Subject: Floor robot for our dock

Hello,

We mould and assemble small appliances for retail brands. Several of them want a household robot that vacuums and mops, to sell with the self-emptying dock we already make. We plan 60,000 a year and aim at a factory cost of 95 euros without the dock. We have our own toolroom but no two-shot presses, and final assembly is by hand.

The robot should clean under furniture with 100 mm of headroom and turn on the spot between chair legs 400 mm apart, soft bristles aside. Owners carry it between floors, so it may weigh 4.5 kg at most. It should drive at 0.25 m/s or more, sweep at least 40 mm beyond its body, and never fall down stairs.

Suction is to be 5,000 Pa. Between visits to the dock it must hold at least 250 ml of dust and 50 ml of water. It should mop a strip at least 220 mm wide and press on the floor with 8 N or more in all. On carpet the wet cloth must stay at least 10 mm above the floor. Hair must come out of the suction mouth without tools.

The rating is 14.4 V and 72 W, and a charge should last 45 minutes at that power. The robot must meet IEC 60335-2-2.

The dock can't change. Its face is curved to a radius of 165 mm. On either side of the robot's rear centre it has two charging pads, 68.5 mm apart and 71.5 mm above the floor, which give 20 V at up to 3 A. Its suction mouth is 24 mm wide, 32 to 47 mm above the floor and 43 degrees round to the robot's right. Its water nozzle is 41 mm above the floor and 42 degrees round to the left.

Please send us a layout and your open points.

Regards

---

**Getting everything under 100 mm**

The dock fixes a rear wall of 165 mm radius, and I carry that radius round the front. A square front of the same 330 mm width would have corners 239 mm from the point midway between the wheels and need 477 mm to turn, against 400 allowed. On the round hull the farthest parts, bristles aside, are the side brush's arms, 181 mm from that point, so the robot turns in 363 mm.

The body is 75 mm from lid to belly and stands 11 mm off the floor, 86 mm in all. A scanner in a turret on the lid would add its 13 mm head and a 2.2 mm cover, which makes 101 mm. The scanner therefore sits behind the bumper and looks out through a front window. The price is that it sees only ahead.

For the mop I compare one disc with two. The suction roller's bay ends 27 mm behind the centre, so a single 220 mm disc behind it would reach 247 mm back. Two discs, 130 mm apart and 122 mm across the pile, cover 252 mm and end 166 mm behind the centre with their fringes. The suction roller lies between the wheels and the dust bin behind it. Blower and mop drives fill the rear, and the battery in front balances them.

**Wheels that leave the mops their load**

The 3.92 kg robot on a 10 degree ramp needs 6.7 N, and 10 N of mop load at a friction of 0.5 drags with another 5 N. Two 70 mm wheels share 12 N, so each needs 0.2 N m. A brushed motor gives 8 mN m x 65.6 x 0.8 = 0.42 N m. At 520 degrees a second the robot does 0.32 m/s.

Each wheel hangs on a 64 mm gear arm that swings 21.5 degrees and lets the axle drop 23 mm. A motor on the wheel's own axis would be 38 mm long beside a 22 mm tyre, and only 6.5 mm separate the tyre from the roller bay. I put the motor on the arm's pivot, ahead of the roller. The arm springs are deliberately weak: I estimate 5.6 N at each wheel, still to be tested. With 10 N from the mops that leaves some 17 N of the 38 N weight on the arms' stops, the caster and the roller.

The arm is flame-retardant glass-filled nylon, because it encloses the motor, carries the bushes and turns in the chassis itself. The 6 mm stainless axle runs in two sintered bushes. The wheel is dished over the nearer one, so its middle lies 3.5 mm from that bush's centre. The whole weight on one wheel bends the axle with 38.5 N x 3.5 mm / 21.2 mm³ = 6 MPa. A sideways push of 19 N at the tread does more: 19 N x 35 mm / 12.3 mm³ = 54 MPa in the axle's 5 mm end. Even doubled by the notch at its step, that is 108 MPa, about half the 205 MPa at which 304 steel yields.

Without two-shot presses, soft and hard parts must be separate. The TPE tyre is stretched over an ABS hub with 30 keys, and the roller's silicone sleeve is pulled over its core and keyed by four ribs.

**Wet cloths above a dry carpet**

Each mop spring has a rate of about 0.22 N/mm and is compressed 19.6 mm when the cloth is on the floor: 4.3 N. Disc, spindle and cloth add some 0.7 N, so the pair presses with about 10 N. At a friction of 0.5 and a mean radius of 43 mm, 5 N needs 0.11 N m. The drive gives 5.5 mN m x 42 x 0.75 = 0.17 N m at 180 rpm.

The spindle slides in its output gear, which turns it by three prongs. A solenoid could lift it, but would draw current as long as the mop is up. A small gearmotor with a 7.5 mm crank holds at dead centre without current. At mid-stroke it needs 5.9 N x 7.5 mm = 44 N mm, of 60 available. Of its 15 mm stroke, 12 lift the cloth and 3 free the crank from the flange, so that the crank carries none of the load. The same gearmotor and crank also lift the roller head.

The cost aim settles the motors. Brushless drives would wear less, but each needs its own controller. I use brushed motors for wheels, mops, side brush and roller, all with one can diameter and screw pattern and only two kinds of pinion.

**Air, water and current**

Air passes from the mouth through a silicone bellows into the bin, then through a pleated filter to a 45 W blower rated at 5,000 Pa. It leaves through 88 vents of 2.5 mm, 432 mm² in all. A film flap closes the bin's inlet. The dock's suction opens a soft door in the wall and another film on the bin.

The tank holds 62 ml, since the dock refills it. A twin-outlet pump drips the water onto the mops from above.

Four cells would hold 37 Wh and last 31 minutes at 72 W. Eight, four in series by two, hold 75 Wh and last 62 minutes. Chassis, bottom cover and top shell, which enclose pack and boards, are flame-retardant. So are the arms' cases and lids and the bezels of the charging contacts, because a stalled motor or a hot contact could set plain nylon or ABS alight. Six infrared windows round the belly look for stairs.

**What the moulds ask for**

At this volume the rigid plastic pieces are injection moulded. Walls are 3 mm on the hull and 2.2 mm on covers and ducts, draft is mostly 0.6 degrees, and faces where cavity and core shut on each other lean 3 degrees. Side cores form the openings in the chassis's wall, but for the refill hole, which is drilled. Seals and bellows are compression moulded, and foam and cloth are die-cut. Contacts and lift brackets come from progressive dies. The wheels' axles are cold headed, then ground.

One cup locates the bottom cover. Its other ten screws sit in slots that point at that cup, so shrinkage can't jam it.

**Assembly and cleaning**

Wheel, roller, mop and brush drives are built on their own benches. Sensors, blower, emptying duct and tank go into the chassis first, then the drives, the bridge with the pump, the main board and the scanner. Bumper and top shell follow, then battery and bottom cover, and last the parts that the owner removes. Most leads to the rear lie between two ribs on each side, clear of the wheels. The pump and the 5 V carpet sensor have plugs of their own kind, so they can't be swapped with a motor or a 3.3 V sensor.

To clear hair, the owner slides two latches 3 mm and swings the guard off. The roller then slides 3.6 mm off its drive and lifts out.

**Against the brief**

- Headroom: met, 86 mm. Turning: met, 363 mm over the side brush's arms.
- Mass: met on the weight budget, 3.92 kg of 4.5 allowed.
- Speed: met by calculation, 0.32 m/s against 0.25.
- Sweeping reach: met at the front right, 49 mm, but missed straight to the side, 17 mm. The left has no brush. Bristles 23 mm longer would be caught under the right tyre and by the roller, so I ask the buyer whether the front right is enough; if not, the brush must swing out. The bristles already pass under a stair sensor; whether they blind it is to be tested.
- Stairs: to be tested.
- Suction: missed with every drive at its rating, when the slowed blower gives some 2,600 Pa. At full speed it is rated at 5,000 Pa; at the mouth, to be tested.
- Dust and water: met, some 300 ml for the 250 asked and 62 ml for the 50.
- Mop width: 252 mm overall, but the middle 8 mm is left to the fringes alone. Whether they wipe it is to be tested.
- Mop load: about 10 N by calculation, but missed while a turning mop sinks. The greased prongs then hold back 0.3 of the load, which leaves 10 N / 1.3 = 7.7 N of the 8 N asked. The mop springs must be stronger and the lift's torque worked out again; friction in the sliding spindle is to be tested.
- Cloth above the floor: 12 mm on firm ground, but missed on carpet into which the wheels sink by more than 2 mm. The lift must grow by the excess, still to be measured, with a longer crank and deeper recesses. The body must grow as much, because the raised spindles end 0.6 mm under the top shell; 14 mm of headroom are spare.
- Hair: met at the mouth. The side brush is held by a screw.
- 72 W: met by the controller. Every drive at its rating would draw 7 A or 100 W, so above 72 W the controller slows the blower, which can spare the 28 W from its 45 W. The limit is 5 A at 14.4 V but 4.3 A from a full pack at 16.8 V, so the controller reads voltage as well as current. The 17 W left to the blower give about 5,000 Pa x (17 / 45)^(2/3) = 2,600 Pa; I ask the buyer whether suction may drop so far then.
- 45 minutes: met at 72 W, 62 minutes.
- Dock: positions met, with contacts 68.5 mm apart and 71.5 mm up, the suction port 32 to 47 mm up at 43 degrees and the refill seat 41 mm up at 42 degrees. The mops' fringes stand 20 mm, their rigid discs 15 mm and the refill seat 1 mm outside the 165 mm radius, so the fit against the dock's face is to be tested. Unless that face ends above the raised discs, the mops must shrink by the 32 mm that their width has to spare, and move inward and forward. The bin must make room for their drives, so its volume is then to be checked again. I charge at 1 A, so a full charge takes over five hours.
- IEC 60335-2-2: to be tested. The arms' strength in their flame-retardant nylon is still to be checked.
- No two-shot moulding: met.
- 95 euros: not costed, which has to be done before the tools are ordered. The brushed motors, shared pinions and three equal lifts serve it.

Three weak spots remain. The chassis's inside corners are still sharp; their radii have to be worked out together with the wheel carriers and the emptying duct, which lie within 0.1 mm of its floor. The brushed motors' life is unproven and needs an endurance test. With the mops down the wheels may slip on a ramp, because 12 N of pull at a friction of 0.6 needs 20 N on them. The arm springs give 11 N; whether the arms' stops add the other 9 N has to be worked out from the centre of mass. If they don't, the controller must lift the mops on ramps.

The model below still lacks the changes listed above. Next come:

1. the dock's lower outline from the buyer, then the mops' size, springs and lift, the bin and the body's height, which hold up release;
2. the arms' strength and the buyer's word on suction, which hold it up too;
3. the side brush's reach and then the stair test, which hold it up as well.

design.py (build123d, millimetres) builds the pieces and their assembly, and ends with product, the parts list, where each made piece names the folder of its shop programs. Its other words: bodies: what moves as one, the first standing still; joins: how the copies of a body hold; joints: a tree, each at 0 in the pose drawn; stops: copies that meet at the end of a range; couples: gears, screws, belts and cables; followers: pushed along until they touch; springs: their two ends; cables: drawn only; order: each copy with the way it comes from, and how far; show: about six seconds of the product at work; bends: pressed aside as the other moves; limbs: a latch, tab or flap that bends as part of its piece; yearly: how many are made in a year; spec: the ratings, loads, sizes and flows of such a product; drives: what moves each axis. Part 1 of 5:

FILE: design.py
"""It lies on its lid with its wheels sprung out and its roller and pads raised: z = 0 is the lid
+y is forward, +x is the robot's left, and in use the floor is at z = 86."""
import math
from functools import cache

from build123d import *


LEFT, RIGHT = 1, -1
SIDES = (LEFT, RIGHT)

# ---- moulding practice
DRAFT = 0.6
SHUT_OFF = 3  # the lean of faces on which cavity and core meet
ROOT_R = 0.8  # inside corners of cases, ribs and bosses
GATE_ROOM = 0.6  # for what is left of a gate
WALL = 3  # hull
THIN = 2.2  # covers and ducts
PLAY = 0.2
RUN = 0.15  # on the diameter, where a moulded piece turns on steel or bronze
GRIP, SEAT_GRIP, SEAT_L = 0.04, 0.08, 5.5  # interference of small parts and of bushes, and the most that a seat grips
SMALL = dict(pilot=1.7, clear=2.5, boss=4.8)  # for 2.2 mm thread-forming screws
LARGE = dict(pilot=2.3, clear=3.2, boss=6.0, head=6.2)  # for 2.9 mm thread-forming screws
PILOT_DEPTH = 9
EAR_T, EAR_D = 2, 7

# ---- hull
RADIUS = 165
BELLY_Z = 75
FLOOR_Z = 86
SEAM_Z = 5  # between top shell and chassis
RAMP_R, RAMP_SLOPE, RAMP_BLEND = 130, 20, 50
COVER_T, COVER_R = 2.2, 156.5
INNER = COVER_T + WALL  # from the belly to the chassis's inner floor
COVER_EDGE = [(152.5, -4), (139, -53), (108, -50)]
COVER_SCREWS = [(42, 136), (-42, 136), (52, 99), (-52, 99), (-86, 64), (104, 77), (146.5, -2), (-146.5, -2), (120, -47.5), (-120, -47.5), (0, -34)]
COVER_SEAT, COVER_CUP, COVER_RECESS = 3.4, 7.8, 5.2
COVER_PIN, CUP_PLAY, COVER_FLOAT = COVER_SCREWS[-1], 0.5, 1.2  # one cup locates the cover; the others float, and their screw holes are slots that point at it
LABEL = (-45, 45, 51, 97)
LABEL_T = 0.2
SPLIT_Y = -10.5  # where the chassis's outer wall ends behind the bumper
FRONT_R, FRONT_TOP, FRONT_WALLS = 154, 8.8, [(3.3, 31, 90), (2.1, 90, 133)]  # behind the bumper: thickness, from and to
VIEW_X, VIEW_Z = 70, 58  # their gap for scanner and camera
BAY, BAY_BEVEL = (-92.5, 92.5, -26.5, 47.5), 1.2
WHEEL_GAP = [(97.5, -42), (123.5, -42), (123.5, -32), (138.3, -32), (138.3, 47.5), (121.5, 47.5), (121.5, 37), (97.5, 37)]
ARM_GAP = (126.4, 138.2, 40, 55)  # further forward under the cover
TYRE_GAP = (97.6, 113, -45, -38)  # and further back
RIB_T, WALL_RIBS, FLOOR_RIBS = 1.8, (192, 213, 240, 300, 319, 348), (41, 47, 53, 59)  # by angle
RECESS_Z, RECESS_R, RECESS_Y, RECESS_RUN = 62, 68.5, -40, 7
DECK_Z = RECESS_Z - WALL  # the inner floor over the pads
RIDGE_Y, RIDGE_NOSE, RIDGE_R, RIDGE_W, RIDGE_H = -149, 12.5, 22, 9, 6  # guide for the dock's tongue
RIDGE_SPLAY, RIDGE_FADE = 12, 14
VENT_D, VENT_PITCH, VENT_COLUMNS, VENT_ROWS = 2.5, 5, 22, (40.5, 45, 49.5, 54)
GRILLE_ANGLE, GRILLE_Z, GRILLE_D, GRILLE_PITCH = 199, 29, 1.3, (3.6, 3)
PANE_Z, PANE_H = 14.5, 13
BEZEL_ANGLES, BEZEL_W, DOCK_W = (258, 282), 29, 33
CONTACT_W, CONTACT_H, CONTACT_T, CONTACT_LEG = 20, 5, 0.4, 9
CONTACT_BEND, CONTACT_HOLE = 1.2, (1.6, 2)  # the hole for the lead, and its place from the leg's end
PORT_ANGLE, DOOR_W, DOOR_Z, DOOR_T = 227, 39, (19, 58), 1
PORT_W, PORT_Z = 24, (39, 54)
DOOR_SLOT, DOOR_RIB = (22.8, 25.2), 22
REFILL_ANGLE, REFILL_Z, REFILL_D = 312, 45, 8
CLIFFS = [(152, 73), (152, 107), (152, 14.4), (152, 165.6), (154.5, -23.5), (154.5, 203.5)]  # radius, angle
CLIFF_L, CLIFF_W, CLIFF_FACE, CLIFF_SEAT, CLIFF_BACK = 26, 7, 65, 63.5, 57
SNAP_ROOM = 0.25  # between a barb and its catch
OPTO, OPTO_R = (23, 4.4, 7), 0.6  # infrared emitter and receiver, and the radius in its pocket's corners
CARPET_AT, CARPET_D, CARPET_Z, CARPET_HORN = (-34, 124), 14, 68, (12.4, 14.6, 16.6)  # the cover's funnel over it: throat, mouth and outside
SPRUE_AT, SPRUE_D = (16, -33), 6.5  # where the sprue is drilled out

# ---- top shell and lid
LID_R, LID_T, LID_GAP = 155, 3, 0.3
TOP_Z, TOP_FRONT_R = 6, 158.6
TOWERS = [(s * x, y) for x, y in ((54, 116), (150, -19), (33, -146)) for s in SIDES]
TOWER_Z, SKIRT_Z = 50, 27
MAGNETS = [(s * x, y) for x, y in ((98, 88), (90, -70)) for s in SIDES]
MAGNET_D, MAGNET_H = 4, 2  # 3.5 N a pair: a finger lifts the lid with 8 N
MAGNET_BOSS, MAGNET_FLOAT = MAGNET_D + 3, 1  # the lid's rim centres it, and its bosses float in the shell
LID_NOTCH, LID_DISH = (30, 13), (34, 26, 8.5)  # the notch's width and reach; the dish under it, with its floor
KEY_Y, KEY_X, KEY_D, KEY_SCREW_X = 70, 10, 12, 24
KEY_BOARD, KEY_BOARD_Z, KEY_LEAD, KEY_PITCH = (54, 22), 10.5, (0, 7), 3.6

# ---- microswitches
SWITCH_T, SWITCH_HOLES = 5.8, (-3.25, 3.25)
SWITCH_HINGE, SWITCH_REST, SWITCH_PRESSED = (-5.4, 5.3, SWITCH_T / 2), 12.5, 8.5

# ---- bumper
BUMPER_END, BUMPER_Z, BUMPER_TRAVEL = -6, (0.6, 58.3), 3
BUMPER_SIDEWAYS = (2.3, 1.6)  # a knock on the flank moves it so far across and back
STRIP_R, STRIP_Z = (157.2, 163.5), 62  # it passes the bottom cover's edge by 0.8
STRIP_SCREW_R = 160
STRIP_ANGLES = [90 + s * a for a in (9.2, 27.4, 46, 64.6, 87.3) for s in SIDES]
GUIDES = [(s * x, y) for x, y in ((94, 114), (151, -1)) for s in SIDES]  # pegs of the top shell
GUIDE_D, TAB_Z = 4, (6.2, 8.6)
TAB_ROOTS = [(50.5, 3.8), (-1, 2.5)]  # where the left tabs meet the wall: angle and half width
TAB_LEDGE = (145.4, 148.6, -7, 7)  # the chassis carries each rear tab on this wall
SIDE_PANE_ANGLE, SIDE_PANE_Z, SIDE_PANE = 168, 39.5, (29, 28)
FRONT_PANE_Z, FRONT_PANE, FRONT_PANE_T, PANE_LEDGE = 28, (104, 40), 1.6, 3
PANE_GATE, PANE_GATE_D, PANE_GATE_Y = (50.2, FRONT_PANE_Z), 2.6, 154.2  # a pad behind the front window, in a notch of the ledge
RETURN_X, RETURN_Z, RETURN_Y, RETURN_PEG = 156.5, 30, 13, 3.6  # the bumper's springs
PEG_L, PEG_LEAD = 3, 1  # the pegs in their ends
BUMP_SWITCH, BUMP_SPLAY = (60, 129, 44), 35  # each faces outward, so that it answers to its own flank
BUMP_PADDLE = (1.6, 8.6, 8.25, 10.45)  # in the switch's frame

# ---- gearing. A stage is module, pinion teeth, wheel teeth
PRESSURE_ANGLE, SHIFT, BACKLASH = 20, 0.3, 0.12
WHEEL_STAGES = [(0.6, 12, 56), (0.8, 12, 44), (0.8, 12, 46)]  # 65.6 to 1
PAD_STAGES = [(0.5, 12, 42), (0.5, 12, 42), (0.6, 14, 48)]  # 42 to 1
BRUSH_STAGES = PAD_STAGES[:2] + [(0.6, 14, 34)]  # 29.8 to 1
ROLLER_STAGES = [(0.6, 12, 42), (0.8, 16, 37)]  # 8.1 to 1
CASE_T, CASE_RIM, CASE_H, TIP_ROOM = 1.6, 12.9, 14.5, 0.7
PLANES = [(2.2, 4.7), (5.0, 8.0), (8.4, 12.4)]  # the wheels' faces, from the motor's front
LID_SEAT = 12.7  # under the heads of a gear lid's screws
PINION_L, PIN_L = 4, 14
PIN_Z, PIN_CAP = (0, CASE_H - PIN_L), 0.8  # the first pin is shut in by the motor and the lid; the second runs from a blind seat through the lid
MOTOR_D, MOTOR_SHAFT, MOTOR_BOSS, MOTOR_SCREW = 27.7, 2.3, 10, 8  # sizes 365, 385 and 395
PINION_BORE = MOTOR_SHAFT - 0.02
MOTOR_395, MOTOR_385, MOTOR_365 = 47, 37.8, 32.6
HEX, HEX_PLAY = 6, 0.15

# ---- drive wheels
AXLE = (-1, 74)  # y, z
TYRE_D, TYRE_W, HUB_D, TREAD, LUGS, KEYS = 70, 22, 61, 2, 20, 30
ARM_X, ARM_L, ARM_DROOP, ARM_SWING = 122.5, 64, 26, 21.5
WHEEL_INSET = 1.5  # from the arm to the tyre
ARM_SCREWS = [(47.5, -16.5), (86.2, 8.9), (31, 27)]
SLEEVE_D, SLEEVE_L, TRUNNION_D = 31.6, 16, 7
ARM_HOOK, ARM_FINGER = (-9, 34), (-1, 36)
AXLE_D, AXLE_END_D, AXLE_Z = 6, 5, (-21.5, -12.2, 12.4)
HOOD_X, HOOD_Y, HOOD_Z, TYRE_ROOM = (95, 140.4), (-47.4, 39), 16, 2.8
HOOD_NOSE = HOOD_Y[1] + 1.3  # the front wall's face at the pivot's height
HOOD_SCREWS = [(144.5, -33, 54), (144.5, 14, 54), (90.5, -36, 50), (89, 75.6, 46)]
DROP_SWITCH_X = 119
SPRING_X, SPRING_Z, SPRING_POST_Y = 134, 11.5, -22

# ---- roller
ROLLER = (23, 61)  # y, z
ROLLER_D, CORE_D, VANES, VANE_TWIST, VANE_X = 37.6, 22, 8, 55, (-69, 77)
HEAD_X, HEAD_RIM, CHAMBER_R = (-75, 89), 70, 19.5
HEAD_PIVOT, HEAD_PIVOT_D, HEAD_SWING = (-23.5, 66), 5, 12.3
SHOULDER_D, SHOULDER_X, COLLAR_T = 6.8, BAY[1] - 0.3, 1.6  # on both pivots: they locate the head between the chassis's saddles
ROLLER_MOTOR = (19, 24.2)
HEAD_SCREWS = [(2.5, 47), (35.1, 38.5)]
GUARD_Z, GUARD_TAIL, TAIL_R = 78, -25, 7
MOUTH = (-70, 78, 7, 39)
# At work the head has swung 8.4 degrees and rides on two runners: the vanes press 0.6 into the floor, the lip touches it and the mouth's front edge clears it by 4.
# The nose is then a ramp of 27 to 52 degrees up to the belly's height, so that a sill lifts the head.
NOSE, NOSE_RIM = [(29, GUARD_Z), (MOUTH[3], 73), (44, 69.5), (46.8, 64.8)], 64  # y, z
RUNNER, RUNNER_W = [(17, GUARD_Z), (24, 78.8), (27, 78.8), (31, 77)], 3.4
GUARD_MID, LATCH_X, LATCH_Y, LATCH_TRAVEL = 4, 40.5, -9.5, 3
LATCH_L, LATCH_W, LATCH_SEAT = 36, 12.4, 75.5
LATCH_FITTING, LATCH_NUB = 4.2, 1.2  # the travel that a latch needs to go in, and its peg for the spring
SKIDS = [(GUARD_MID + s * x, -7.5) for x in (9.7, 71.7) for s in SIDES]
SKID = (8.5, 6.5)
SKID_GATE_D = 3.5  # a hole in the guard under each skid's gate
TONGUES, TONGUE_W, HOOP_Y, HOOP_W = (-27, 49), 10, 44.9, 1.6
LIP_PEGS = [(GUARD_MID + x, 7) for x in (-60, -20, 20, 60)]
SEAL_RIB_Y, SEAL_RIB_R = (1.3, 2.6), 0.5  # a rib across the guard sits on the housing's rear wall, so that air comes in at the mouth only
THROAT_X, THROAT_Z, THROAT_Y = 20, (42, 54), -11  # the suction way's bore
ROLLER_SQUARE, CAP_X, CAP_L = 5.6, 78, 4.8
SLEEVE_KEY = (0.95, 3.2, 8.6, 11.3)  # four ribs inside the sleeve flank the core's web
ROLLER_SHIFT = 3.6  # with the guard off, the roller slides this far off its drive and lifts out
LUGS_X, LUG_W, LUG_REACH = (10, 28), 8, 74  # they end the housing's drop, so far from its pivot
HEAD_SPRING_AT = (70, -6)

# ---- lifts: one gearmotor, bracket and crank for each pad and for the roller
THROW, CRANK_PIN_D, CRANK_L, CRANK_PIN_L = 7.5, 4, 9.5, 6.5
BRACKET_T, BRACKET_H, BRACKET_W = 1, 12.5, 22
BRACKET_SCREWS = [(s * 7.5, 5.5) for s in SIDES]  # across, and ahead of the gearmotor's face
BRACKET_TOP, BRACKET_TOE, FLAG_SENSOR = 11.5, 9, (8, 5, 4)
BRIDGE_Z, BRIDGE_X = 31.4, (-23, 83)
BRIDGE_SCREWS = [(-16, 50.5), (60, 50.5), (34, -24), (76, -24)]
ROLLER_LIFT = (74.5, 18)

# ---- the lifts' N20 gearmotor, from its data sheet
N20_W = 12  # width
N20_H = 10  # thickness over the flats
N20_GEARS = 9  # gearbox length
N20_CAN = 15  # motor length behind the gearbox
N20_SHAFT = 3  # shaft diameter
N20_FLAT = 2.5  # shaft over its flat
N20_SHAFT_L = 10  # shaft length from the front
N20_BOSS = 4  # boss round the shaft, diameter
N20_BOSS_H = 0.8  # boss height
N20_APART = 9  # the two M1.6 threads, centre to centre

# ---- pads
PAD_X, PAD_Y, PAD_LIFT = 65, -99.5, 15
DISC_R, DISC_Z, PAD_HUB_D = 61, 67, 32
FRINGE_R, FRINGE_ROOT, TUFTS, PILE_R, SEAMS = 66.5, 61.5, 56, 60.5, 6
TAPE_T, PLY_T, PILE_T = 1, 1.5, 3
PAD_BOX_Z, PAD_MOTOR = 44.2, (-13, -35.5)
PAD_EARS, PAD_LID_SCREWS = [(-27.5, -24), (19.3, -29.2)], [(-16, 9.7), (20.7, -18.5)]
SPINDLE_Z, SPINDLE_TAP, FLANGE_R = (10.5, 65.5), (7.5, 9.5), 13
PAD_LIFT_AT, PAD_LIFT_ANGLE, PAD_LIFT_Z = 23.5, -10, 21.5
FLANGE_Z = PAD_LIFT_Z - THROW - CRANK_PIN_D / 2  # the face under which the crank's pin runs
PAD_SPRING_Z = (46.2, 62.5)
# The gear turns the flange by three greased prongs, 6 from the axis: their friction is 0.3 of the pad's load (0.5 if dry), so the pad floats while it turns
PRONGS, PRONG_R, PRONG_ANGLE, FLANGE_HUB = 3, (5, 6.7), 60, 3
FENCE_R, FENCE_ANGLES = (14.2, 16.2), (40, 300)  # keeps leads and hoses off the turning flange
DRIP = (37, -90)

# ---- side brush and caster
BRUSH_AT, BRUSH_ANGLE, BRUSH_HUB_R, BRUSH_Z = (-109, 89), 6.5, 12.5, (68.5, 80)
BRUSH_ARM, BRUSH_TIP = (35, 85), (73, 99)  # radius, z
BRUSH_BOX_Z, BRUSH_MOTOR = 46.6, (31, 24)
BRUSH_EARS, BRUSH_LID_SCREWS = [(32, -4.5), (-15, -10)], [(6.5, -13.3), (43.7, 30.3)]
CASTER_Y, CASTER_WELL, CASTER_R, CASTER_TRAIL = 125, 47, 22, 7.5
CASTER_D, CASTER_W, CASTER_ANGLE = 22, 19, -10
CASTER_ROOF, STEM_D, STEM_Z = 52, 5, (38, 60.5)
KNURLED_D, CASTER_AXLE_L, ROLLER_PIN_L, ROLLER_PIN_SEAT = 3, 26, 11, 6
CLIP_GROOVE = (4, 2.1, 0.75)  # diameter, place and width

# ---- air, water, supply and sensors
BIN = (-80, 80, -79.5, -32)
BIN_Z, BIN_T, BIN_STEP = 6, 1.6, (-16, 27.5)  # its upper part reaches forward over the bridge: y, z
BIN_GATE, TANK_GATE, GATE_DISH = (0, -56), (107, -71), 8  # the chassis is dished under each
BIN_SEAL = (1.1, 0.2, 3.5)  # thickness, squeeze and height
WELL_Y = (-29, -27)
FILTER, FILTER_Z, FILTER_RIM = (124, 10, 44), 32.4, 4  # 41 cm2 of face, 280 cm2 of paper
FILTER_SEAL_T, FILTER_GAP = 3.5, 2.6  # its foam, and the room that it is squeezed into
BIN_CATCH_Y, BIN_CATCH_W, BIN_CATCH_Z, BIN_LATCH_Z = -41, 12, (15.4, 18.8), 25
BIN_MAGNET, BIN_SENSOR = (55, -23), (8, 6, 3)
FINGER_WELL = (18, 19, 10)
INTAKE_W, INTAKE_NECK, INTAKE_Z = 80, 50, (13.5, 23)
SUCK_Y, SUCK_Z = (-70, -50), (40, 54)  # the bin's emptying port
FLAP_LAP, FLAP_ROOM, FLAP_RECESS = 1.5, 0.7, 0.4  # of the film over it
GASKET_T = 3
BLOWER_Y, BLOWER_R, BLOWER_Z = -114, 31, (27, 58)
BLOWER_SCREWS = [(s * 34.5, -102) for s in SIDES]
OUTLET_X, OUTLET_Z, OUTLET_Y = 20, (38.5, 56.5), -150
DUCT = [(-81.6, -43), (-90, -43), (-95, -50), (-110, -50), (-122, -66), (-122, -125), (-102, -137), (-90, -117), (-90, -80), (-81.6, -80)]
DUCT_Z, DUCT_EAR_Z = 34.5, 51
DUCT_SCREWS, DUCT_EAR_ANGLES = [(-86, -85), (-126, -90)], (150, 0)
TANK = [(85, -49.6), (137, -49.6), (127, -73), (127, -91), (85, -91)]
TANK_Z = 14
DIP_TUBE, TANK_VENT, TANK_INLET = (91.5, -56.6), (124, -58), (98, REFILL_Z)
LEVEL_SENSOR, LEVEL_AT = (8, 38, 1.4), (113.2, 36)  # on the tank's rear wall: x, z
BARB_D, BARB_BORE, BARB_L = 3.6, 1.6, 6
PUMP_AT, PUMP_EAR = (10, 3), 16
PUMP_PORTS = [(-6, -17), (-6, -9), (6, -17)]  # inlet, and an outlet for each pad
BATTERY, BATTERY_Y = (135, 37, 37), 74
BATTERY_ROOF, BATTERY_LEAD = 33.4, (75.2, 83)
PLUG_POCKET, POCKET_Z = (66, 82.5, 73, 93), 44  # open to the bay: with the pack lifted, a finger reaches the latch
SOCKET, SOCKET_Z, MATED_L = (7.4, 6.85, 16.9), 35, 24.8  # Micro-Fit+ 3.0, 2 x 2 ways
BOARD, BOARD_Y, BOARD_Z, BOARD_T = (176, 54), 71, 23.6, 1.6
BOARD_HOLES = [(s * 62, y) for y in (-12, 12) for s in SIDES] + [(0, -12)]
PROCESSOR_AT, PROCESSOR, SINK_AT, SINK, FINS = (41, 0), (30, 30, 3), (41, -2), (26, 24, 10), 8  # on the board
AERIAL_SOCKET = (10, 12.5)  # on the processor module
ZH, PH, XH = ("ZH", 1.5, 4.5), ("PH", 2, 6), ("XH", 2.5, 7)  # JST series, pitch and height: 1 A for signals and lifts, 2 A for motors, 3 A from the dock
MICRO_LATCH = ("Micro-Latch", 2, 6)  # Molex 53253, 2 A: the pump's alone, so that its lead and a motor's can't be swapped
PICOBLADE = ("PicoBlade", 1.25, 4.2)  # Molex 53047, 1 A: the carpet sensor's alone, which takes 5 V where the other sensors take 3.3
PLUG_INSET, PLUG_GAP = 4.5, 6.5  # the gap is between the end pins of two plugs
PLUG_ROWS = {  # each plug's series and ways along the board's four edges, from the robot's left or rear
    "rear": {"left rear cliff": (ZH, 3), "water": (ZH, 3), "left lift": (ZH, 5), "left pad": (PH, 2), "charge": (XH, 2), "bin": (ZH, 3), "roller lift": (ZH, 5), "pump": (MICRO_LATCH, 2),
             "roller": (PH, 2), "blower": (PH, 6), "dock receiver": (ZH, 3), "right pad": (PH, 2), "right lift": (ZH, 5), "speaker": (ZH, 2), "right rear cliff": (ZH, 3)},
    "front": {"left bump": (ZH, 2), "left front cliff": (ZH, 3), "keys": (ZH, 4), "carpet": (PICOBLADE, 3), "camera": (PH, 4), "scanner": (ZH, 6), "right front cliff": (ZH, 3),
              "right bump": (ZH, 2), "side brush": (PH, 2), "wall": (ZH, 3)},
    "left": {"left drop": (ZH, 2), "left side cliff": (ZH, 3), "left wheel": (PH, 5)},
    "right": {"right drop": (ZH, 2), "right side cliff": (ZH, 3), "right wheel": (PH, 5)},
}
ROW_SHIFT = {"front": 26}  # leaves room for the pack's plug, fuse and main switch
PACK_PLUG, PACK_PITCH = (-72.5, BOARD[1] / 2), 3.96  # JST VH, 10 A, side entry: the middle of its mouth
ANTENNA, ANTENNA_AT = (12, 40, 0.3), (-113, 72)
LANE_X, LANE_RIB = (99, 117.5), 1.6  # the leads to the rear lie between two ribs on each wheel carrier, the tank and the emptying duct
LANE_Y, (UPPER, MIDDLE, LOWER) = (14, -92), (7.6, 8.7, 9.7)  # its ends, and the layers in it
SCANNER_Y, SCANNER_Z, CAMERA_Z = 128, 34, 43
SCANNER_SCREWS = [(s * 15, 112) for s in SIDES]
CAMERA_SCREWS = [(s * 13, 141) for s in SIDES]


# ======== features that many pieces share ========
def sin(angle):
    return math.sin(math.radians(angle))


def cos(angle):
    return math.cos(math.radians(angle))


def tan(angle):
    return math.tan(math.radians(angle))


def polar(r, angle, centre=(0, 0)):
    return centre[0] + r * cos(angle), centre[1] + r * sin(angle)


def outward_at(angle):
    return cos(angle), sin(angle), 0


def bearing(a, b):
    return math.degrees(math.atan2(b[1] - a[1], b[0] - a[0]))


def outline(points, r=0):
    with BuildSketch() as sketch:
        Polygon(*points, align=None)
        if r:
            fillet(sketch.vertices(), r)
    return sketch.face()


def oblong(x0, x1, y0, y1, r=0):
    (x0, x1), (y0, y1) = sorted((x0, x1)), sorted((y0, y1))
    return outline([(x0, y0), (x1, y0), (x1, y1), (x0, y1)], r)


def centred(w, h, r=0, at=(0, 0)):
    return oblong(at[0] - w / 2, at[0] + w / 2, at[1] - h / 2, at[1] + h / 2, r)


def disc(d, at=(0, 0)):
    return Pos(*at) * Face(Wire.make_circle(d / 2))


def hexagon(flats):
    return outline([polar(flats / 2 / cos(30), a) for a in range(0, 360, 60)])


def sector(r0, r1, a0, a1):
    arcs = [Edge.make_three_point_arc(*(polar(r, a) for a in (a0, (a0 + a1) / 2, a1))) for r in (r0, r1)]
    return Face(Wire([arcs[0], Edge.make_line(polar(r0, a1), polar(r1, a1)), arcs[1], Edge.make_line(polar(r1, a0), polar(r0, a0))]))


def wrap(circles, grow=0):
    """The outline of a taut band round circles, each (centre, radius)."""
    circles = [(c, r + grow) for c, r in circles]
    outermost = [max(circles, key=lambda k: k[0][0] * cos(a) + k[0][1] * sin(a) + k[1]) for a in range(360)]
    ring = [c for c, before in zip(outermost, outermost[-1:] + outermost) if c != before]
    pairs = list(zip(ring, ring[1:] + ring[:1]))
    normals = [bearing(a, b) - math.degrees(math.acos((ra - rb) / math.dist(a, b))) for (a, ra), (b, rb) in pairs]
    edges = []
    for ((a, ra), (b, rb)), n0, n1 in zip(pairs, normals[-1:] + normals, normals):
        edges.append(Edge.make_three_point_arc(polar(ra, n0, a), polar(ra, n0 + (n1 - n0) % 360 / 2, a), polar(ra, n1, a)))
        edges.append(Edge.make_line(polar(ra, n1, a), polar(rb, n1, b)))
    return Face(Wire(edges))


def prism(profile, start, end, on=Plane.XY):
    return Solid.extrude(on.offset(start).location * profile.face(), on.z_dir * (end - start))


def drafted(profile, root, tip, on=Plane.XY, draft=DRAFT):
    """A profile drawn from its root to its tip, narrowing on the way."""
    body = prism(profile, root, tip, on)
    flanks = [f for f in body.faces() if abs(f.normal_at().dot(on.z_dir)) < 0.5]
    return body.draft(flanks, Plane(on.offset(root).origin, z_dir=on.z_dir * (tip - root)), draft)


def tub(profile, root, tip, r, draft=DRAFT):
    """A drafted body that is rounded at its tip. As a pocket, it leaves that radius between floor and walls."""
    body = drafted(profile, root, tip, draft=draft)
    return body.fillet(r, body.edges().group_by(Axis.Z)[-1 if tip > root else 0])


def cove(corner, across, along, r=ROOT_R):
    """The section that fills a square inside corner, whose sides run those two ways (1 or -1)."""
    x, y = corner
    return (oblong(x - across * 0.3, x + across * r, y - along * 0.3, y + along * r) - disc(2 * r, (x + across * r, y + along * r))).face()


def splayed(middle, half, top, end):
    """A section that widens from its top as a shut-off leans."""
    wide = half + abs(end - top) * tan(SHUT_OFF)
    return outline([(middle - half, top), (middle + half, top), (middle + wide, end), (middle - wide, end)])


def turned(*points):
    """A profile of (radius, z) revolved about z."""
    return Solid.revolve(Plane.XZ * outline(points), 360, Axis.Z)


def rod(d, start, end, at=(0, 0), on=Plane.XY):
    return prism(disc(d, at), start, end, on)


def post(d, tip, root, at=(0, 0), on=Plane.XY):
    """A round boss, d across at its tip."""
    return drafted(disc(d + 2 * abs(root - tip) * tan(DRAFT), at), root, tip, on)


def flare(d, root, way, at=(0, 0), r=ROOT_R):
    """The radius at the root of a round boss, which stands that way along z."""
    return Pos(*at) * Solid.revolve(Plane.XZ * cove((d / 2, root), 1, way, r), 360, Axis.Z)


def seat_for(d, bottom, mouth, at=(0, 0), on=Plane.XY):
    """A hole that grips what is pressed in, by 1 % at most; a deep one is relieved at its mouth."""
    straight = rod(d - min(SEAT_GRIP, d / 100), bottom, mouth, at, on)
    neck = bottom + math.copysign(SEAT_L, mouth - bottom)
    return straight + post(d + 0.3, neck, mouth, at, on) if abs(mouth - bottom) > SEAT_L else straight


def ribbed_seat(d, bottom, mouth, at=(0, 0)):
    """A drafted hole with six straight ribs, which grip a long bush from end to end."""
    ribs = [Pos(*at) * Rot(0, 0, a) * prism(disc(2.4, ((d - SEAT_GRIP) / 2 + 1.2, 0)), bottom, mouth) for a in range(0, 360, 60)]
    return post(d + PLAY, bottom, mouth, at) - ribs


def pilot(screw, bottom, mouth, at=(0, 0), on=Plane.XY):
    return post(screw["pilot"] - 0.1, bottom, mouth, at, on)


def block(x0, x1, y0, y1, z0, z1):
    return prism(oblong(x0, x1, y0, y1), z0, z1)


def ear(at, toward, start, end):
    return prism(wrap([(at, EAR_D / 2), (toward, EAR_D / 2)]), start, end)


def cut(*tools):
    add(list(tools), mode=Mode.SUBTRACT)


def handed(part, side, about=Plane.YZ):
    """The left piece as it is, the right one mirrored."""
    with BuildPart() as piece:
        add(part)
        if side == RIGHT:
            mirror(about=about, mode=Mode.REPLACE)
    return piece.part


def both(*shapes):
    return [*shapes, *(s.mirror(Plane.YZ) for s in shapes)]


def radial(angle):
    """A frame on the hull's wall: x along the wall, y the height, z the radius."""
    return Plane((0, 0, 0), x_dir=(-sin(angle), cos(angle), 0), z_dir=(cos(angle), sin(angle), 0))


ALONG_X = Plane.YZ  # profiles in y, z
REARWARD = Plane.XZ  # profiles in x, z; distances count toward -y
FILTER_Y = BIN[2] + BIN_T + (FILTER_Z - BIN_Z) * tan(DRAFT) + FILTER_GAP  # of the filter's back, which leans as the bin's wall does
PIVOT = polar(ARM_L, -ARM_DROOP, AXLE)  # of the wheel arms: y, z
AXLE_IN = polar(ARM_L, 180 - ARM_DROOP + ARM_SWING, PIVOT)  # with the robot on its wheels


# ======== hull ========
def belly_z(x, y):
    return BELLY_Z - max(0, math.hypot(x, y) - RAMP_R) * tan(RAMP_SLOPE)


def wall_r(z, inset=0):
    return RADIUS - inset - (z - SEAM_Z) * tan(DRAFT)


@cache
def belly(inset):
    """All that lies inside the underside, which is flat in the middle and ramps up to the rim."""
    crease, out = RAMP_R - inset * tan(RAMP_SLOPE / 2), RADIUS + 10
    with BuildPart() as body:
        with BuildSketch(Plane.XZ) as section:
            Polygon((0, -5), (out, -5), (out, BELLY_Z - inset - (out - crease) * tan(RAMP_SLOPE)), (crease, BELLY_Z - inset), (0, BELLY_Z - inset), align=None)
            fillet(section.vertices().group_by(Axis.Y)[-1].sort_by(Axis.X)[-1], RAMP_BLEND - inset)
        revolve(axis=Axis.Z)
    return body.part.solid()


@cache
def barrel(inset, frame_angle=None):
    """All that lies inside the side wall; with an angle, as seen in that radial frame."""
    cone = turned((0, -6), (wall_r(-6, inset), -6), (wall_r(90, inset), 90), (0, 90))
    return cone if frame_angle is None else radial(frame_angle).location.inverse() * cone


@cache
def pad_recess(grow, draft=2):
    """The hollow in which the raised pads lie."""
    floor, top = RECESS_Z - grow, BELLY_Z + 2
    r = RECESS_R + grow + (top - floor) * (tan(draft) - tan(2))
    slope = outline([(RECESS_Y - RECESS_RUN + grow * 0.6, floor), (RECESS_Y + 1 + grow * 1.15, top), (-180, top), (-180, floor)])
    with BuildPart() as hollow:
        add([drafted(disc(2 * r, (s * PAD_X, PAD_Y)), top, floor, draft=draft) for s in SIDES])
        add(prism(slope, -PAD_X, PAD_X, ALONG_X))
    return hollow.part.solid()


@cache
def cover_plan(gap):
    edge = [(COVER_R + 9, COVER_EDGE[0][1] - gap), *((x + gap, y - gap) for x, y in COVER_EDGE)]
    return outline([(COVER_R + 9, 170), *edge, *((-x, y) for x, y in edge[::-1]), (-COVER_R - 9, 170)])


def cliff_place(r, angle):
    return Pos(*polar(r, angle)) * Rot(0, 0, angle + 90)


def floor_opening(plan, end):
    """Drafted through the floor; beyond it, the sides lean as a shut-off."""
    mouth = drafted(plan, BELLY_Z + 1, BELLY_Z - INNER)
    throat = Pos(0, 0, INNER - BELLY_Z) * mouth.faces().sort_by(Axis.Z)[0]
    return mouth + drafted(throat, BELLY_Z - INNER, end, draft=SHUT_OFF)


def floor_openings():
    """What cover and chassis both leave open: roller bay, wheels and side brush."""
    return [floor_opening(oblong(*BAY, 1), 60), *both(floor_opening(outline(WHEEL_GAP, 1), DECK_Z - 1)), floor_opening(disc(2 * BRUSH_HUB_R + 1.6, BRUSH_AT), 60)]


def dock_ridge(inset):
    """A bell-shaped bead between the pads: a nose and two flanks that curl outward and fade toward the wall."""
    nose = (0, RIDGE_Y)
    half, top = RIDGE_W / 2 - inset, RECESS_Z + RIDGE_H - inset
    base = RECESS_Z - (WALL + 1 if inset else 0.5)

    def bead(centre, r, start, sweep_angle):
        with BuildSketch() as section:
            Polygon((r - half - 0.2, base), (r + half + 0.2, base), (r + half - 0.5, top), (r - half + 0.5, top), align=None)
            fillet(section.vertices().group_by(Axis.Y)[-1], half - 0.8)
        return Pos(*centre) * Rot(0, 0, start) * Solid.revolve(Plane.XZ * section.face(), sweep_angle, Axis.Z)

    flank = bead(polar(RIDGE_NOSE + RIDGE_R, RIDGE_SPLAY, nose), RIDGE_R, RIDGE_SPLAY + 180, 80)
    fade = outline([polar(10, RIDGE_FADE, (RIDGE_Y + 2, top)), polar(-30, RIDGE_FADE, (RIDGE_Y + 2, top)), (RIDGE_Y - 30, top + 5)])
    return bead(nose, RIDGE_NOSE, RIDGE_SPLAY, 180 - 2 * RIDGE_SPLAY).fuse(*both(flank)) - prism(fade, -50, 50, ALONG_X)


def wall_window(w, h, z, r, angle, pull, inset=WALL + 0.5):
    """An opening in the wall. One flank is splayed, so that a side core draws out toward the angle `pull`."""
    start = math.sqrt(wall_r(z + h / 2, inset) ** 2 - w * w / 4)
    run = RADIUS + 4 - start
    left, right = min(-tan(1), tan(pull - angle - 1)), max(tan(1), tan(pull - angle + 1))
    ends = [(start, centred(w, h, r, (0, z))), (start + run, oblong(left * run - w / 2, right * run + w / 2, z - h / 2 - run * tan(1), z + h / 2 + run * tan(1), r))]
    return Solid.make_loft([radial(angle).offset(at).location * end.outer_wire() for at, end in ends], ruled=True)


def wall_holes():
    """Openings through the chassis's wall, in groups, each with the way in which its side core draws out."""
    vents = [rod(VENT_D, math.sqrt(wall_r(z, WALL + 1) ** 2 - x * x), RADIUS + 4, (x, z), REARWARD)
             for z in VENT_ROWS for x in ((k - (VENT_COLUMNS - 1) / 2) * VENT_PITCH for k in range(VENT_COLUMNS))]
    grille = [rod(GRILLE_D, 3.5 + x, x - 6, (y, GRILLE_Z + row * GRILLE_PITCH[1]), ALONG_X) for row in range(-2, 3) for k in range(5 - row % 2)
              for x, y in [polar(RADIUS - 0.8, GRILLE_ANGLE + math.degrees((k - (4 - row % 2) / 2) * GRILLE_PITCH[0] / RADIUS))]]
    panes = [wall_window(w, PANE_H, PANE_Z, 3, a, 270, WALL + 0.2) for w, a in ((DOCK_W, 270), *((BEZEL_W, a) for a in BEZEL_ANGLES))]
    port = [wall_window(w, z1 - z0, (z0 + z1) / 2, r, PORT_ANGLE, 270, inset) for w, (z0, z1), r, inset in
            ((DOOR_W, DOOR_Z, 2, DOOR_T + 0.1), (PORT_W, PORT_Z, 2, WALL + 0.5), (PORT_W, DOOR_SLOT, 0.5, WALL + 0.5))]
    return [("-Y", vents), ("-Y", panes), ("-X", grille), ("-Y", [port[0] - barrel(DOOR_T), *port[1:]])]


def return_pegs(y, way):
    """The pegs that hold the ends of the bumper's springs."""
    r = RETURN_PEG / 2
    peg = turned((0, -1), (r, -1), (r, PEG_L - PEG_LEAD), (r - PEG_LEAD, PEG_L), (0, PEG_L))
    return [Plane((s * RETURN_X, y, RETURN_Z), x_dir=(1, 0, 0), z_dir=(0, way, 0)).location * peg for s in SIDES]


def chassis_bosses():
    """x, y and the top of every boss for a 2.9 mm screw that stands on the chassis's floor."""
    return ([(s * x, y, z) for x, y, z in HOOD_SCREWS for s in SIDES]
            + [(s * (PAD_X + x), PAD_Y + y, PAD_BOX_Z + EAR_T) for x, y in PAD_EARS for s in SIDES]
            + [(BRUSH_AT[0] + x, BRUSH_AT[1] + y, BRUSH_BOX_Z + EAR_T) for x, y in BRUSH_EARS]
            + [(x, y, TOWER_Z) for x, y in TOWERS]
            + [(x, y, BRIDGE_Z + EAR_T) for x, y in BRIDGE_SCREWS]
            + [(x, y, BLOWER_Z[0] + EAR_T) for x, y in BLOWER_SCREWS]
            + [(x, y, DUCT_EAR_Z) for x, y in DUCT_SCREWS])


def roof_bosses():
    """Those that stand on the battery bay and the caster well: x, y, top, root."""
    return ([(x, BOARD_Y + y, BOARD_Z, BATTERY_ROOF + 1) for x, y in BOARD_HOLES]
            + [(x, y, SCANNER_Z, CASTER_ROOF - 1) for x, y in SCANNER_SCREWS]
            + [(x, y, CAMERA_Z - 1, CASTER_ROOF - 1) for x, y in CAMERA_SCREWS])


def switch_pins(place):
    """Two moulded pins that carry a microswitch."""
    return [place * rod(2 + GRIP, -0.5, 5, (x, 0)) for x in SWITCH_HOLES]


def bump_switch_place(side):
    x, y, z = BUMP_SWITCH
    return Pos(x, y, z) * Rot(0, 0, -BUMP_SPLAY) * Rot(0, 180, 0) if side == LEFT else Pos(-x, y, z - SWITCH_T) * Rot(0, 0, BUMP_SPLAY)


def bumper_room():
    return drafted(oblong(-200, 200, SPLIT_Y, 200), 70, 0, draft=-DRAFT)


def battery_bay(wall):
    return centred(BATTERY[0] + 1.6 + 2 * wall, BATTERY[1] + 1.6 + 2 * wall, 2 + wall, (0, BATTERY_Y))


def cover_seat(x, y):
    return belly_z(x, y) - COVER_SEAT - 1.5


def cup_room(at):
    return COVER_CUP + (CUP_PLAY if at == COVER_PIN else COVER_FLOAT)


def cover_screw_hole(at):
    """Round in the cup that locates the cover, a slot in the others."""
    if at == COVER_PIN:
        return disc(SMALL["clear"], at)
    return wrap([(polar(s * (COVER_FLOAT - CUP_PLAY) / 2, bearing(COVER_PIN, at), at), SMALL["clear"] / 2) for s in SIDES])


def chassis_pockets():
    """What goes into and through the chassis from below."""
    deep = BELLY_Z + 1
    return [[*floor_openings(), drafted(battery_bay(0), deep, BATTERY_ROOF + THIN), drafted(disc(CASTER_WELL, (0, CASTER_Y)), deep, CASTER_ROOF),
             post(CARPET_D + 0.1, CARPET_Z - 10, deep, CARPET_AT), post(CARPET_HORN[2] + COVER_FLOAT, CARPET_Z, deep, CARPET_AT),
             *(cliff_place(*c) * prism(centred(CLIFF_L + 4.6, CLIFF_W + 0.6), CLIFF_SEAT, deep) for c in CLIFFS),
             *(rod(cup_room(p), cover_seat(*p), deep, p) for p in COVER_SCREWS)],
            [*both(floor_opening(oblong(*ARM_GAP, 1), 60), floor_opening(oblong(*TYRE_GAP, 1), DECK_Z - 1)), drafted(oblong(*PLUG_POCKET, 2), deep, POCKET_Z),
             prism(centred(SOCKET[0] + 0.3, SOCKET[1] + 0.3, 0, BATTERY_LEAD), POCKET_Z - THIN - 1, POCKET_Z + 1),
             *(cliff_place(*c) * drafted(centred(CLIFF_L + 0.3, CLIFF_W + 0.3), CLIFF_SEAT + 0.1, CLIFF_BACK) for c in CLIFFS)]]


@cache
def make_chassis(drilled=True):
    deep = BELLY_Z + 1
    in_floor = belly(COVER_T + 1) - pad_recess(1)
    with BuildPart() as chassis:
        # the tub: belly and rear wall, less the pads' recess, the cover's rebate and the bumper's room
        add((belly(0) & barrel(0)) - block(-180, 180, -180, 180, -9, SEAM_Z))
        fillet(chassis.edges().filter_by(GeomType.CIRCLE).filter_by(lambda e: e.radius > COVER_R).sort_by(Axis.Z)[-1], 1.5)
        cut(pad_recess(0), prism(cover_plan(0.3), 50, deep) - belly(COVER_T))
        add(dock_ridge(0) & barrel(0.4))
        cut((belly(INNER) & barrel(WALL)) - pad_recess(WALL), dock_ridge(2) & barrel(WALL + 0.4))
        cut(bumper_room() - drafted(disc(2 * FRONT_R), -1, deep + 1))

        # walls and wells on its floor
        view = drafted(oblong(-VIEW_X, VIEW_X, 100, 170), 0, VIEW_Z)
        front = [drafted(sector(FRONT_R - 0.8 - t, FRONT_R - 0.8, a, b), 66, FRONT_TOP, draft=0.5) - view for t, a, b in FRONT_WALLS]
        front.append(Pos(0, BLOWER_Y) * drafted(sector(BLOWER_R + 0.6, BLOWER_R + 2.8, 32, 148), DECK_Z + 1, OUTLET_Z[0]))
        returns = drafted(oblong(151, RADIUS - 1.3, SPLIT_Y - 2.8, SPLIT_Y), 70, SEAM_Z + 10)
        ledge = drafted(oblong(*TAB_LEDGE), 70, FRONT_TOP, draft=0.5)
        bin_front = drafted(oblong(BIN[0] + 7, BIN[1] + 3, WELL_Y[0] - 0.4, WELL_Y[1] + 0.4), deep, BRIDGE_Z + EAR_T)
        bin_front -= drafted(oblong(-THROAT_X - 2, THROAT_X + 2, -40, -20), 20, THROAT_Z[1] + 1.7)
        guides = [drafted(oblong(x - 1.2, x + 1.2, y0, y1), 66, 36) for x, y0, y1 in
                  [(s * 60, BIN[2] - 2.4, BIN[2] + 0.5) for s in SIDES] + [(s * 60, BIN[3] - 0.5, WELL_Y[0] + 1) for s in SIDES]]
        guides += [drafted(oblong(BIN[1] + 0.6, TANK[0][0] - 0.6, BIN[2], WELL_Y[0] + 1), deep, 36), *(drafted(oblong(BIN[1] - 0.4, TANK[0][0] + 0.4, y - 1.2, y + 1.2), 66, 40) for y in (-55, -72))]
        guides += [drafted(oblong(BIN[0] - 5, BIN[0] + 0.5, -39.4, -37), 70, 36)]
        guides += [drafted(oblong(*g), 66, 48) for g in ((106, 108.4, -95, -90.5), (118, 120.4, -95, -90.5), (126.5, 131, -84, -81.6))]
        ribs = [Rot(0, 0, a) * drafted(centred(8, RIB_T + 0.5, 0, (RADIUS - 5.3, 0)), 66, 15, draft=0.5) for a in WALL_RIBS]
        ribs += [Rot(0, 0, a) * drafted(centred(36, RIB_T + 0.4, 0, (FRONT_R - 20, 0)), 72, 46, draft=0.5) for a in FLOOR_RIBS]
        saddles = [drafted(oblong(109, 112.2, PIVOT[0] - 11, PIVOT[0] + 11), deep, PIVOT[1] + 8) - rod(SLEEVE_D + 0.3, 100, 120, PIVOT, ALONG_X),
                   drafted(oblong(137.3, 140.6, PIVOT[0] - 6, PIVOT[0] + 6), deep, PIVOT[1]) - rod(TRUNNION_D + 0.3, 130, 150, PIVOT, ALONG_X),
                   drafted(oblong(92.6, 95.8, HEAD_PIVOT[0] - 5.5, HEAD_PIVOT[0] + 5.5), deep, HEAD_PIVOT[1]) - rod(HEAD_PIVOT_D + 0.3, 80, 100, HEAD_PIVOT, ALONG_X),
                   drafted(oblong(ARM_X + 0.3, ARM_GAP[0] - 0.2, 48.2, 53), deep, 62) - arm_envelope(0),  # the arm's stop
                   Pos(*BUMP_SWITCH[:2]) * Rot(0, 0, -BUMP_SPLAY) * drafted(centred(11, 3.2), deep, BUMP_SWITCH[2])]
        wells = [drafted(battery_bay(WALL), deep, BATTERY_ROOF), drafted(oblong(*(edge + way * THIN for edge, way in zip(PLUG_POCKET, (0, 1, -1, 1))), 3), deep, POCKET_Z - THIN),
                 drafted(disc(CASTER_WELL + 2 * WALL, (0, CASTER_Y)), deep, CASTER_ROOF - WALL),
                 post(CARPET_D + 3.6, CARPET_Z - 12, deep, CARPET_AT), post(CARPET_HORN[2] + COVER_FLOAT + 3.5, CARPET_Z - 1.8, deep, CARPET_AT)]
        wells += [cliff_place(*c) * drafted(centred(CLIFF_L + 7, CLIFF_W + 3.2, 1), deep, CLIFF_BACK) for c in CLIFFS]
        bosses = [post(LARGE["boss"], z, deep, (x, y)) for x, y, z in chassis_bosses() if (x, y) not in BRIDGE_SCREWS[2:]]
        for x, y in COVER_SCREWS:
            seat, r = cover_seat(x, y), cup_room((x, y)) / 2 + 1.25
            bosses.append(Pos(x, y) * turned((0, seat - 8.5), (2.4, seat - 8.5), (2.5, seat - 1.6), (r, seat - 1.6), (r + 0.1, deep), (0, deep)))
        bosses += [drafted(wrap([((x, y), 3.35), ((x, y - 1), 3.35)]), deep, BRIDGE_Z + EAR_T) for x, y in BRIDGE_SCREWS[2:]]
        add([solid & in_floor for solid in (*front, bin_front, *guides, *ribs, *both(returns, ledge, *saddles), *wells, *bosses)])
        add([post(LARGE["boss"], top, root, (x, y)) for x, y, top, root in roof_bosses()])
        add(post(STEM_D + 4.4, STEM_Z[0] + 3, CASTER_ROOF - 1, (0, CASTER_Y)))
        add(both(post(BARB_D, DECK_Z - BARB_L, DECK_Z + 1, DRIP)) + return_pegs(SPLIT_Y, 1))
        add(both(*switch_pins(bump_switch_place(LEFT))))

        # pockets from below
        for pockets in chassis_pockets():
            cut(*pockets)
        cut(*both(rod(19.6, DECK_Z - 1, deep, (PAD_X, PAD_Y)), rod(BARB_BORE, DECK_Z - BARB_L - 1, deep, DRIP)),
            post(STEM_D + RUN, STEM_Z[0] + 2, CASTER_ROOF, (0, CASTER_Y)), rod(CARPET_D - 3, 50, 60, CARPET_AT))
        cut(*(drafted(disc(GATE_DISH, p), DECK_Z, DECK_Z + GATE_ROOM, draft=30) for p in (BIN_GATE, TANK_GATE)))

        # screw holes; tall bosses are cored from below
        holes = [pilot(LARGE, min(root, top + 12), top, (x, y)) for x, y, top, root in roof_bosses()]
        for x, y, z in chassis_bosses():
            holes.append(pilot(LARGE, z + PILOT_DEPTH + 1, z, (x, y)))
            if belly_z(x, y) - z > 22 and y > RECESS_Y:
                holes.append(post(2.8, z + PILOT_DEPTH + 2.5, deep, (x, y)))
        cut(*holes, *(pilot(SMALL, cover_seat(*p) - PILOT_DEPTH, cover_seat(*p), p) for p in COVER_SCREWS))
        cut(*(hole for _, holes in wall_holes() for hole in holes))
        if drilled:
            cut(rod(REFILL_D, RADIUS - 4.5, RADIUS + 1, (0, REFILL_Z), radial(REFILL_ANGLE)), rod(SPRUE_D, BELLY_Z - INNER - 0.5, deep, SPRUE_AT))
    return chassis.part


def make_bottom_cover():
    deep = BELLY_Z + 1
    with BuildPart() as cover:
        add((belly(0) - belly(COVER_T)) & prism(cover_plan(0) & disc(2 * COVER_R), 50, deep))
        throat, mouth, outside = CARPET_HORN
        add([post(COVER_CUP, cover_seat(*p), deep, p) & belly(0.6) for p in COVER_SCREWS] + [post(outside, CARPET_Z + 0.1, deep, CARPET_AT) & belly(0.6)])
        horn = turned((0, CARPET_Z), (throat / 2, CARPET_Z), (mouth / 2, BELLY_Z - 1.6), (mouth / 2 + 1.6, deep), (0, deep))
        bevel = outline([(BAY[3], BELLY_Z - BAY_BEVEL), (BAY[3] + 2 * BAY_BEVEL, BELLY_Z + BAY_BEVEL), (BAY[3] - 1, BELLY_Z + BAY_BEVEL)])
        cut(pad_recess(0.05), *floor_openings(), rod(CASTER_WELL, 60, deep, (0, CASTER_Y)), Pos(*CARPET_AT) * horn, prism(bevel, BAY[0] + 1, BAY[1] - 1, ALONG_X))
        cut(*(cliff_place(*c) * prism(oblong(-CLIFF_L / 2 - 2.6, CLIFF_L / 2 + 2.6, -9, CLIFF_W / 2 + 0.8, 1.5), 60, deep) for c in CLIFFS[:4]))
        cut(*(tool for p in COVER_SCREWS for tool in (rod(COVER_RECESS, belly_z(*p) - COVER_SEAT, deep, p), prism(cover_screw_hole(p), 55, deep))))
        cut(prism(oblong(LABEL[0] - 0.3, LABEL[1] + 0.3, LABEL[2] - 0.3, LABEL[3] + 0.3, 3), BELLY_Z - LABEL_T, deep))
    return cover.part


def make_rating_label():
    with BuildPart() as label:
        extrude(oblong(*LABEL, 3), LABEL_T)
    return label.part

@cache
def make_top_shell():
    with BuildPart() as shell:
        with BuildSketch(Plane.XZ) as section:
            Polygon((0, 0), (RADIUS - 0.1, 0), (RADIUS, SEAM_Z), (RADIUS - WALL, SEAM_Z), (RADIUS - WALL - 0.1, WALL), (LID_R + 2.4, WALL), (LID_R + 2.3, TOP_Z), (0, TOP_Z), align=None)
            fillet(section.vertices().group_by(Axis.Y)[0].sort_by(Axis.X)[-1], 3)
        revolve(axis=Axis.Z)
        for gap, top in ((-1, SEAM_Z), (0.15, SEAM_Z + 3)):  # lip inside the chassis's wall
            add(both(drafted(sector(RADIUS - WALL - 1.8, RADIUS - WALL - gap, 190, 250), WALL - 0.5, top)))
        cut(prism(oblong(-180, 180, SPLIT_Y, 180) - disc(2 * TOP_FRONT_R), -1, 9), rod(2 * (LID_R + LID_GAP), -1, LID_T))
        peg = turned((0, TOP_Z - 1), (GUIDE_D / 2 + 0.05, TOP_Z - 1), (GUIDE_D / 2, TAB_Z[1] + 0.5), (GUIDE_D / 2 - 1, TAB_Z[1] + 2.5), (0, TAB_Z[1] + 2.5))
        add([post(9.6, TOWER_Z, TOP_Z - 1, p) for p in TOWERS] + [Pos(*p) * peg for p in GUIDES])
        add([post(MAGNET_BOSS + MAGNET_FLOAT + 3, TOP_Z + 1.5, TOP_Z - 1, p) for p in MAGNETS] + [post(MAGNET_BOSS, TOP_Z + MAGNET_H + 1.2, TOP_Z - 1, p) for p in MAGNETS])
        (width, reach, floor), dish = LID_DISH, (0, LID_DISH[1] / 2 - LID_R + 0.5)  # a fingertip gets under the lid's edge here
        add(drafted(centred(width + 4, reach + 3.4, 10, dish), TOP_Z - 1, floor + 2, draft=2))
        cut(drafted(centred(width, reach, 8, dish), LID_T - 1, floor, draft=5))
        add([post(SMALL["boss"], KEY_BOARD_Z, TOP_Z - 1, (s * KEY_SCREW_X, KEY_Y)) for s in SIDES])
        for place in (at(s) for at in (drop_switch_place, bump_switch_place) for s in SIDES):  # keep the microswitches on their pins
            x, y, z = (place * Pos(0, 1.8, SWITCH_T / 2)).position
            add(post(3.6, z - SWITCH_T / 2 - 0.1, TOP_Z - 1, (x, y)))
        add([post(6, TOP_Z + 0.7, TOP_Z - 1, (s * SPRING_X, SPRING_POST_Y)) for s in SIDES])  # and the wheel springs on their posts
        add(drafted((tank_plan(-2) - tank_plan(-0.15)) & oblong(122, 150, -100, -40), TOP_Z - 1, TANK_Z + 1))  # keeps the tank in its place
        add(drafted(bin_well(2.1), TOP_Z - 1, SKIRT_Z) - drafted(oblong(-INTAKE_W / 2 - 6, INTAKE_W / 2 + 6, -100, -60), 40, TOP_Z - 2))  # skirt of the bin's well
        add([drafted(oblong(*r), TOP_Z - 1, TOP_Z + 2) for r in ((-80, 80, 38, 39.8), (-45, 45, 103, 104.8))])
        cut(drafted(bin_well(0), SKIRT_Z + 1, -1), *(rod(KEY_D + 0.6, -1, 9, (s * KEY_X, KEY_Y)) for s in SIDES))
        cut(*(tool for p in TOWERS for tool in (post(LARGE["head"], TOWER_Z - EAR_T, 0, p), rod(LARGE["clear"], 40, 60, p))))
        cut(*(tool for p in MAGNETS for tool in (rod(MAGNET_BOSS + MAGNET_FLOAT, 0, TOP_Z, p), rod(MAGNET_D + 0.1, TOP_Z + MAGNET_H, TOP_Z - 1, p))))
        cut(*(rod(SMALL["pilot"], LID_T + 1, 12, (s * KEY_SCREW_X, KEY_Y)) for s in SIDES))
    return shell.part


def make_lid():
    with BuildPart() as lid:
        Cylinder(LID_R, LID_T, align=(Align.CENTER, Align.CENTER, Align.MIN))
        chamfer(lid.edges().sort_by(Axis.Z)[0], 0.4)
        add([rod(MAGNET_BOSS, 1, TOP_Z, p) for p in MAGNETS])
        cut(*(rod(MAGNET_D + 0.1, TOP_Z - MAGNET_H, 9, p) for p in MAGNETS), *(rod(KEY_D + 0.6, -1, 9, (s * KEY_X, KEY_Y)) for s in SIDES))
        cut(rod(LID_NOTCH[0], -1, 9, (0, LID_NOTCH[1] - LID_NOTCH[0] / 2 - LID_R)))
        cut(block(-20, 20, LID_R + LID_GAP - GATE_ROOM, LID_R + 1, 0, LID_T))  # a flat for the gate
    return lid.part


def make_keypad():
    with BuildPart() as keypad:
        add(prism(centred(2 * KEY_X + KEY_D + 8, KEY_D + 7, 3), TOP_Z, KEY_BOARD_Z))
        cut(prism(centred(2 * KEY_X + KEY_D + 5, KEY_D + 4, 1.5), TOP_Z + 1, KEY_BOARD_Z))
        with Locations((KEY_X, 0), (-KEY_X, 0)):
            add(rod(KEY_D, 0.3, TOP_Z + 0.5))
            cut(rod(KEY_D - 3, 2.5, KEY_BOARD_Z))
            add(rod(3, 1, KEY_BOARD_Z - 5.3))  # plunger over a 6 x 6 x 5 tact switch
    return keypad.part


# ======== bumper ========
def bumper_holes():
    rebate = wall_window(*FRONT_PANE, FRONT_PANE_Z, 4, 90, 90, FRONT_PANE_T + 0.1) - barrel(FRONT_PANE_T)
    opening = wall_window(*(size - 2 * PANE_LEDGE for size in FRONT_PANE), FRONT_PANE_Z, 2, 90, 90)
    notch = drafted(centred(PANE_GATE_D + GATE_ROOM, PANE_GATE_D + 2 * GATE_ROOM, 0.5, PANE_GATE), PANE_GATE_Y + 2.5, PANE_GATE_Y - 2.5, radial(90), 1)
    return [("+Y", [rebate, opening, notch]), ("-X", [wall_window(*SIDE_PANE, SIDE_PANE_Z, 3, SIDE_PANE_ANGLE, 180, WALL + 0.1)])]


def bumper_gap():
    return drafted(oblong(-200, 200, -200, BUMPER_END), BUMPER_Z[1] + 1, -1)


def peg_room(x, y, r):
    """Where a peg of the top shell can stand in its tab: a kite, into whose point the springs centre the bumper."""
    across, back = BUMPER_SIDEWAYS
    return [(p, r) for p in ((x, y), (x + across, y + back), (x, y + BUMPER_TRAVEL), (x - across, y + back))]


def bumper_tabs():
    roots = [(polar(RADIUS, 90 - s * (90 - angle)), half) for angle, half in TAB_ROOTS for s in SIDES]
    return [wrap([*peg_room(x, y, GUIDE_D / 2 + 2.4), root]) for (x, y), root in zip(GUIDES, roots)]


def bump_finger(side):
    """A paddle square to the switch's lever, on a rib from the wall."""
    x0, x1, y0, y1 = BUMP_PADDLE
    corners = [(bump_switch_place(side) * Pos(*p)).position for p in ((x0, y1), (x0, y0), (x1, y0), (x1, y1), ((x0 + x1) / 2 + 1.4, y1), ((x0 + x1) / 2 - 1.4, y1))]
    return outline([(p.X, p.Y) for p in corners[:5]] + [(p.X, 160) for p in corners[4:]] + [(corners[5].X, corners[5].Y)])


def bumper_blades():
    """Fingers for the switches and seats for the springs: outline and height."""
    return [blade for s in SIDES for blade in ((bump_finger(s), BUMP_SWITCH[2] - 3),
                                               (oblong(s * (RETURN_X - 4), s * RADIUS, RETURN_Y, RETURN_Y + 2.2), RETURN_Z))]


def bumper_shadows():
    """The room under each tab, blade and peg, and from the rear tabs to the bumper's ends."""
    x, r, tip = RETURN_X, RETURN_PEG / 2, RETURN_Y - PEG_L
    peg = outline([(x - r, RETURN_Y + 1), (x - r, tip + PEG_LEAD), (x - r + PEG_LEAD, tip), (x + r - PEG_LEAD, tip), (x + r, tip + PEG_LEAD), (x + r, RETURN_Y + 1)])
    end = oblong(GUIDES[-2][0], RADIUS, BUMPER_END - 4, BUMPER_END + 3)
    plans = [(tab, TAB_Z[1]) for tab in bumper_tabs()] + bumper_blades()
    return [*(drafted(plan, z, BUMPER_Z[1], draft=-SHUT_OFF) for plan, z in plans), *both(*(drafted(plan, z, BUMPER_Z[1], draft=-SHUT_OFF) for plan, z in ((peg, RETURN_Z), (end, TAB_Z[1]))))]


@cache
def make_bumper():
    top, rim = BUMPER_Z
    with BuildPart() as bumper:
        with BuildSketch(Plane.XZ) as section:
            Polygon((wall_r(top, WALL), top), (wall_r(top), top), (wall_r(rim - 5), rim - 5), (STRIP_R[1], rim), (wall_r(rim, WALL), rim), align=None)
            fillet(section.vertices().group_by(Axis.Y)[0].sort_by(Axis.X)[-1], 1.4)
        revolve(axis=Axis.Z)
        cut(bumper_gap())
        chamfer([e for e in bumper.edges() if e.length > 40 and abs(e.center().Y - BUMPER_END) < 1 and abs(e.center().X) > RADIUS - 1.5], 1)
        shadows = bumper_shadows()
        add([Rot(0, 0, a) * drafted(wrap([((STRIP_SCREW_R, 0), 2.5), ((STRIP_SCREW_R + 1.5, 0), 1.6)]), rim, rim - 10) - shadows for a in STRIP_ANGLES])

        # inside. Under each tab and blade a strip of the wall is drafted the other way, so that they leave the mould
        add([prism(tab, *TAB_Z) & barrel(1.2) for tab in bumper_tabs()])
        add([drafted(plan, z, z + way * 4) & barrel(1.2) for plan, z in bumper_blades() for way in SIDES])
        lining = turned((wall_r(rim, WALL) - 0.9, 0), (RADIUS - 1.8, 0), (RADIUS - 1.8, rim), (wall_r(rim, WALL) - 0.1, rim)) - bumper_gap()
        add([*(lining & Part() + shadows).solids(), *return_pegs(RETURN_Y, -1)])
        cut(*(prism(wrap(peg_room(x, y, GUIDE_D / 2 + PLAY)), 0, 9) for x, y in GUIDES))

        cut(*(pilot(SMALL, rim - PILOT_DEPTH, rim, polar(STRIP_SCREW_R, a)) for a in STRIP_ANGLES))
        cut(*(hole for _, holes in bumper_holes() for hole in holes))
    return bumper.part
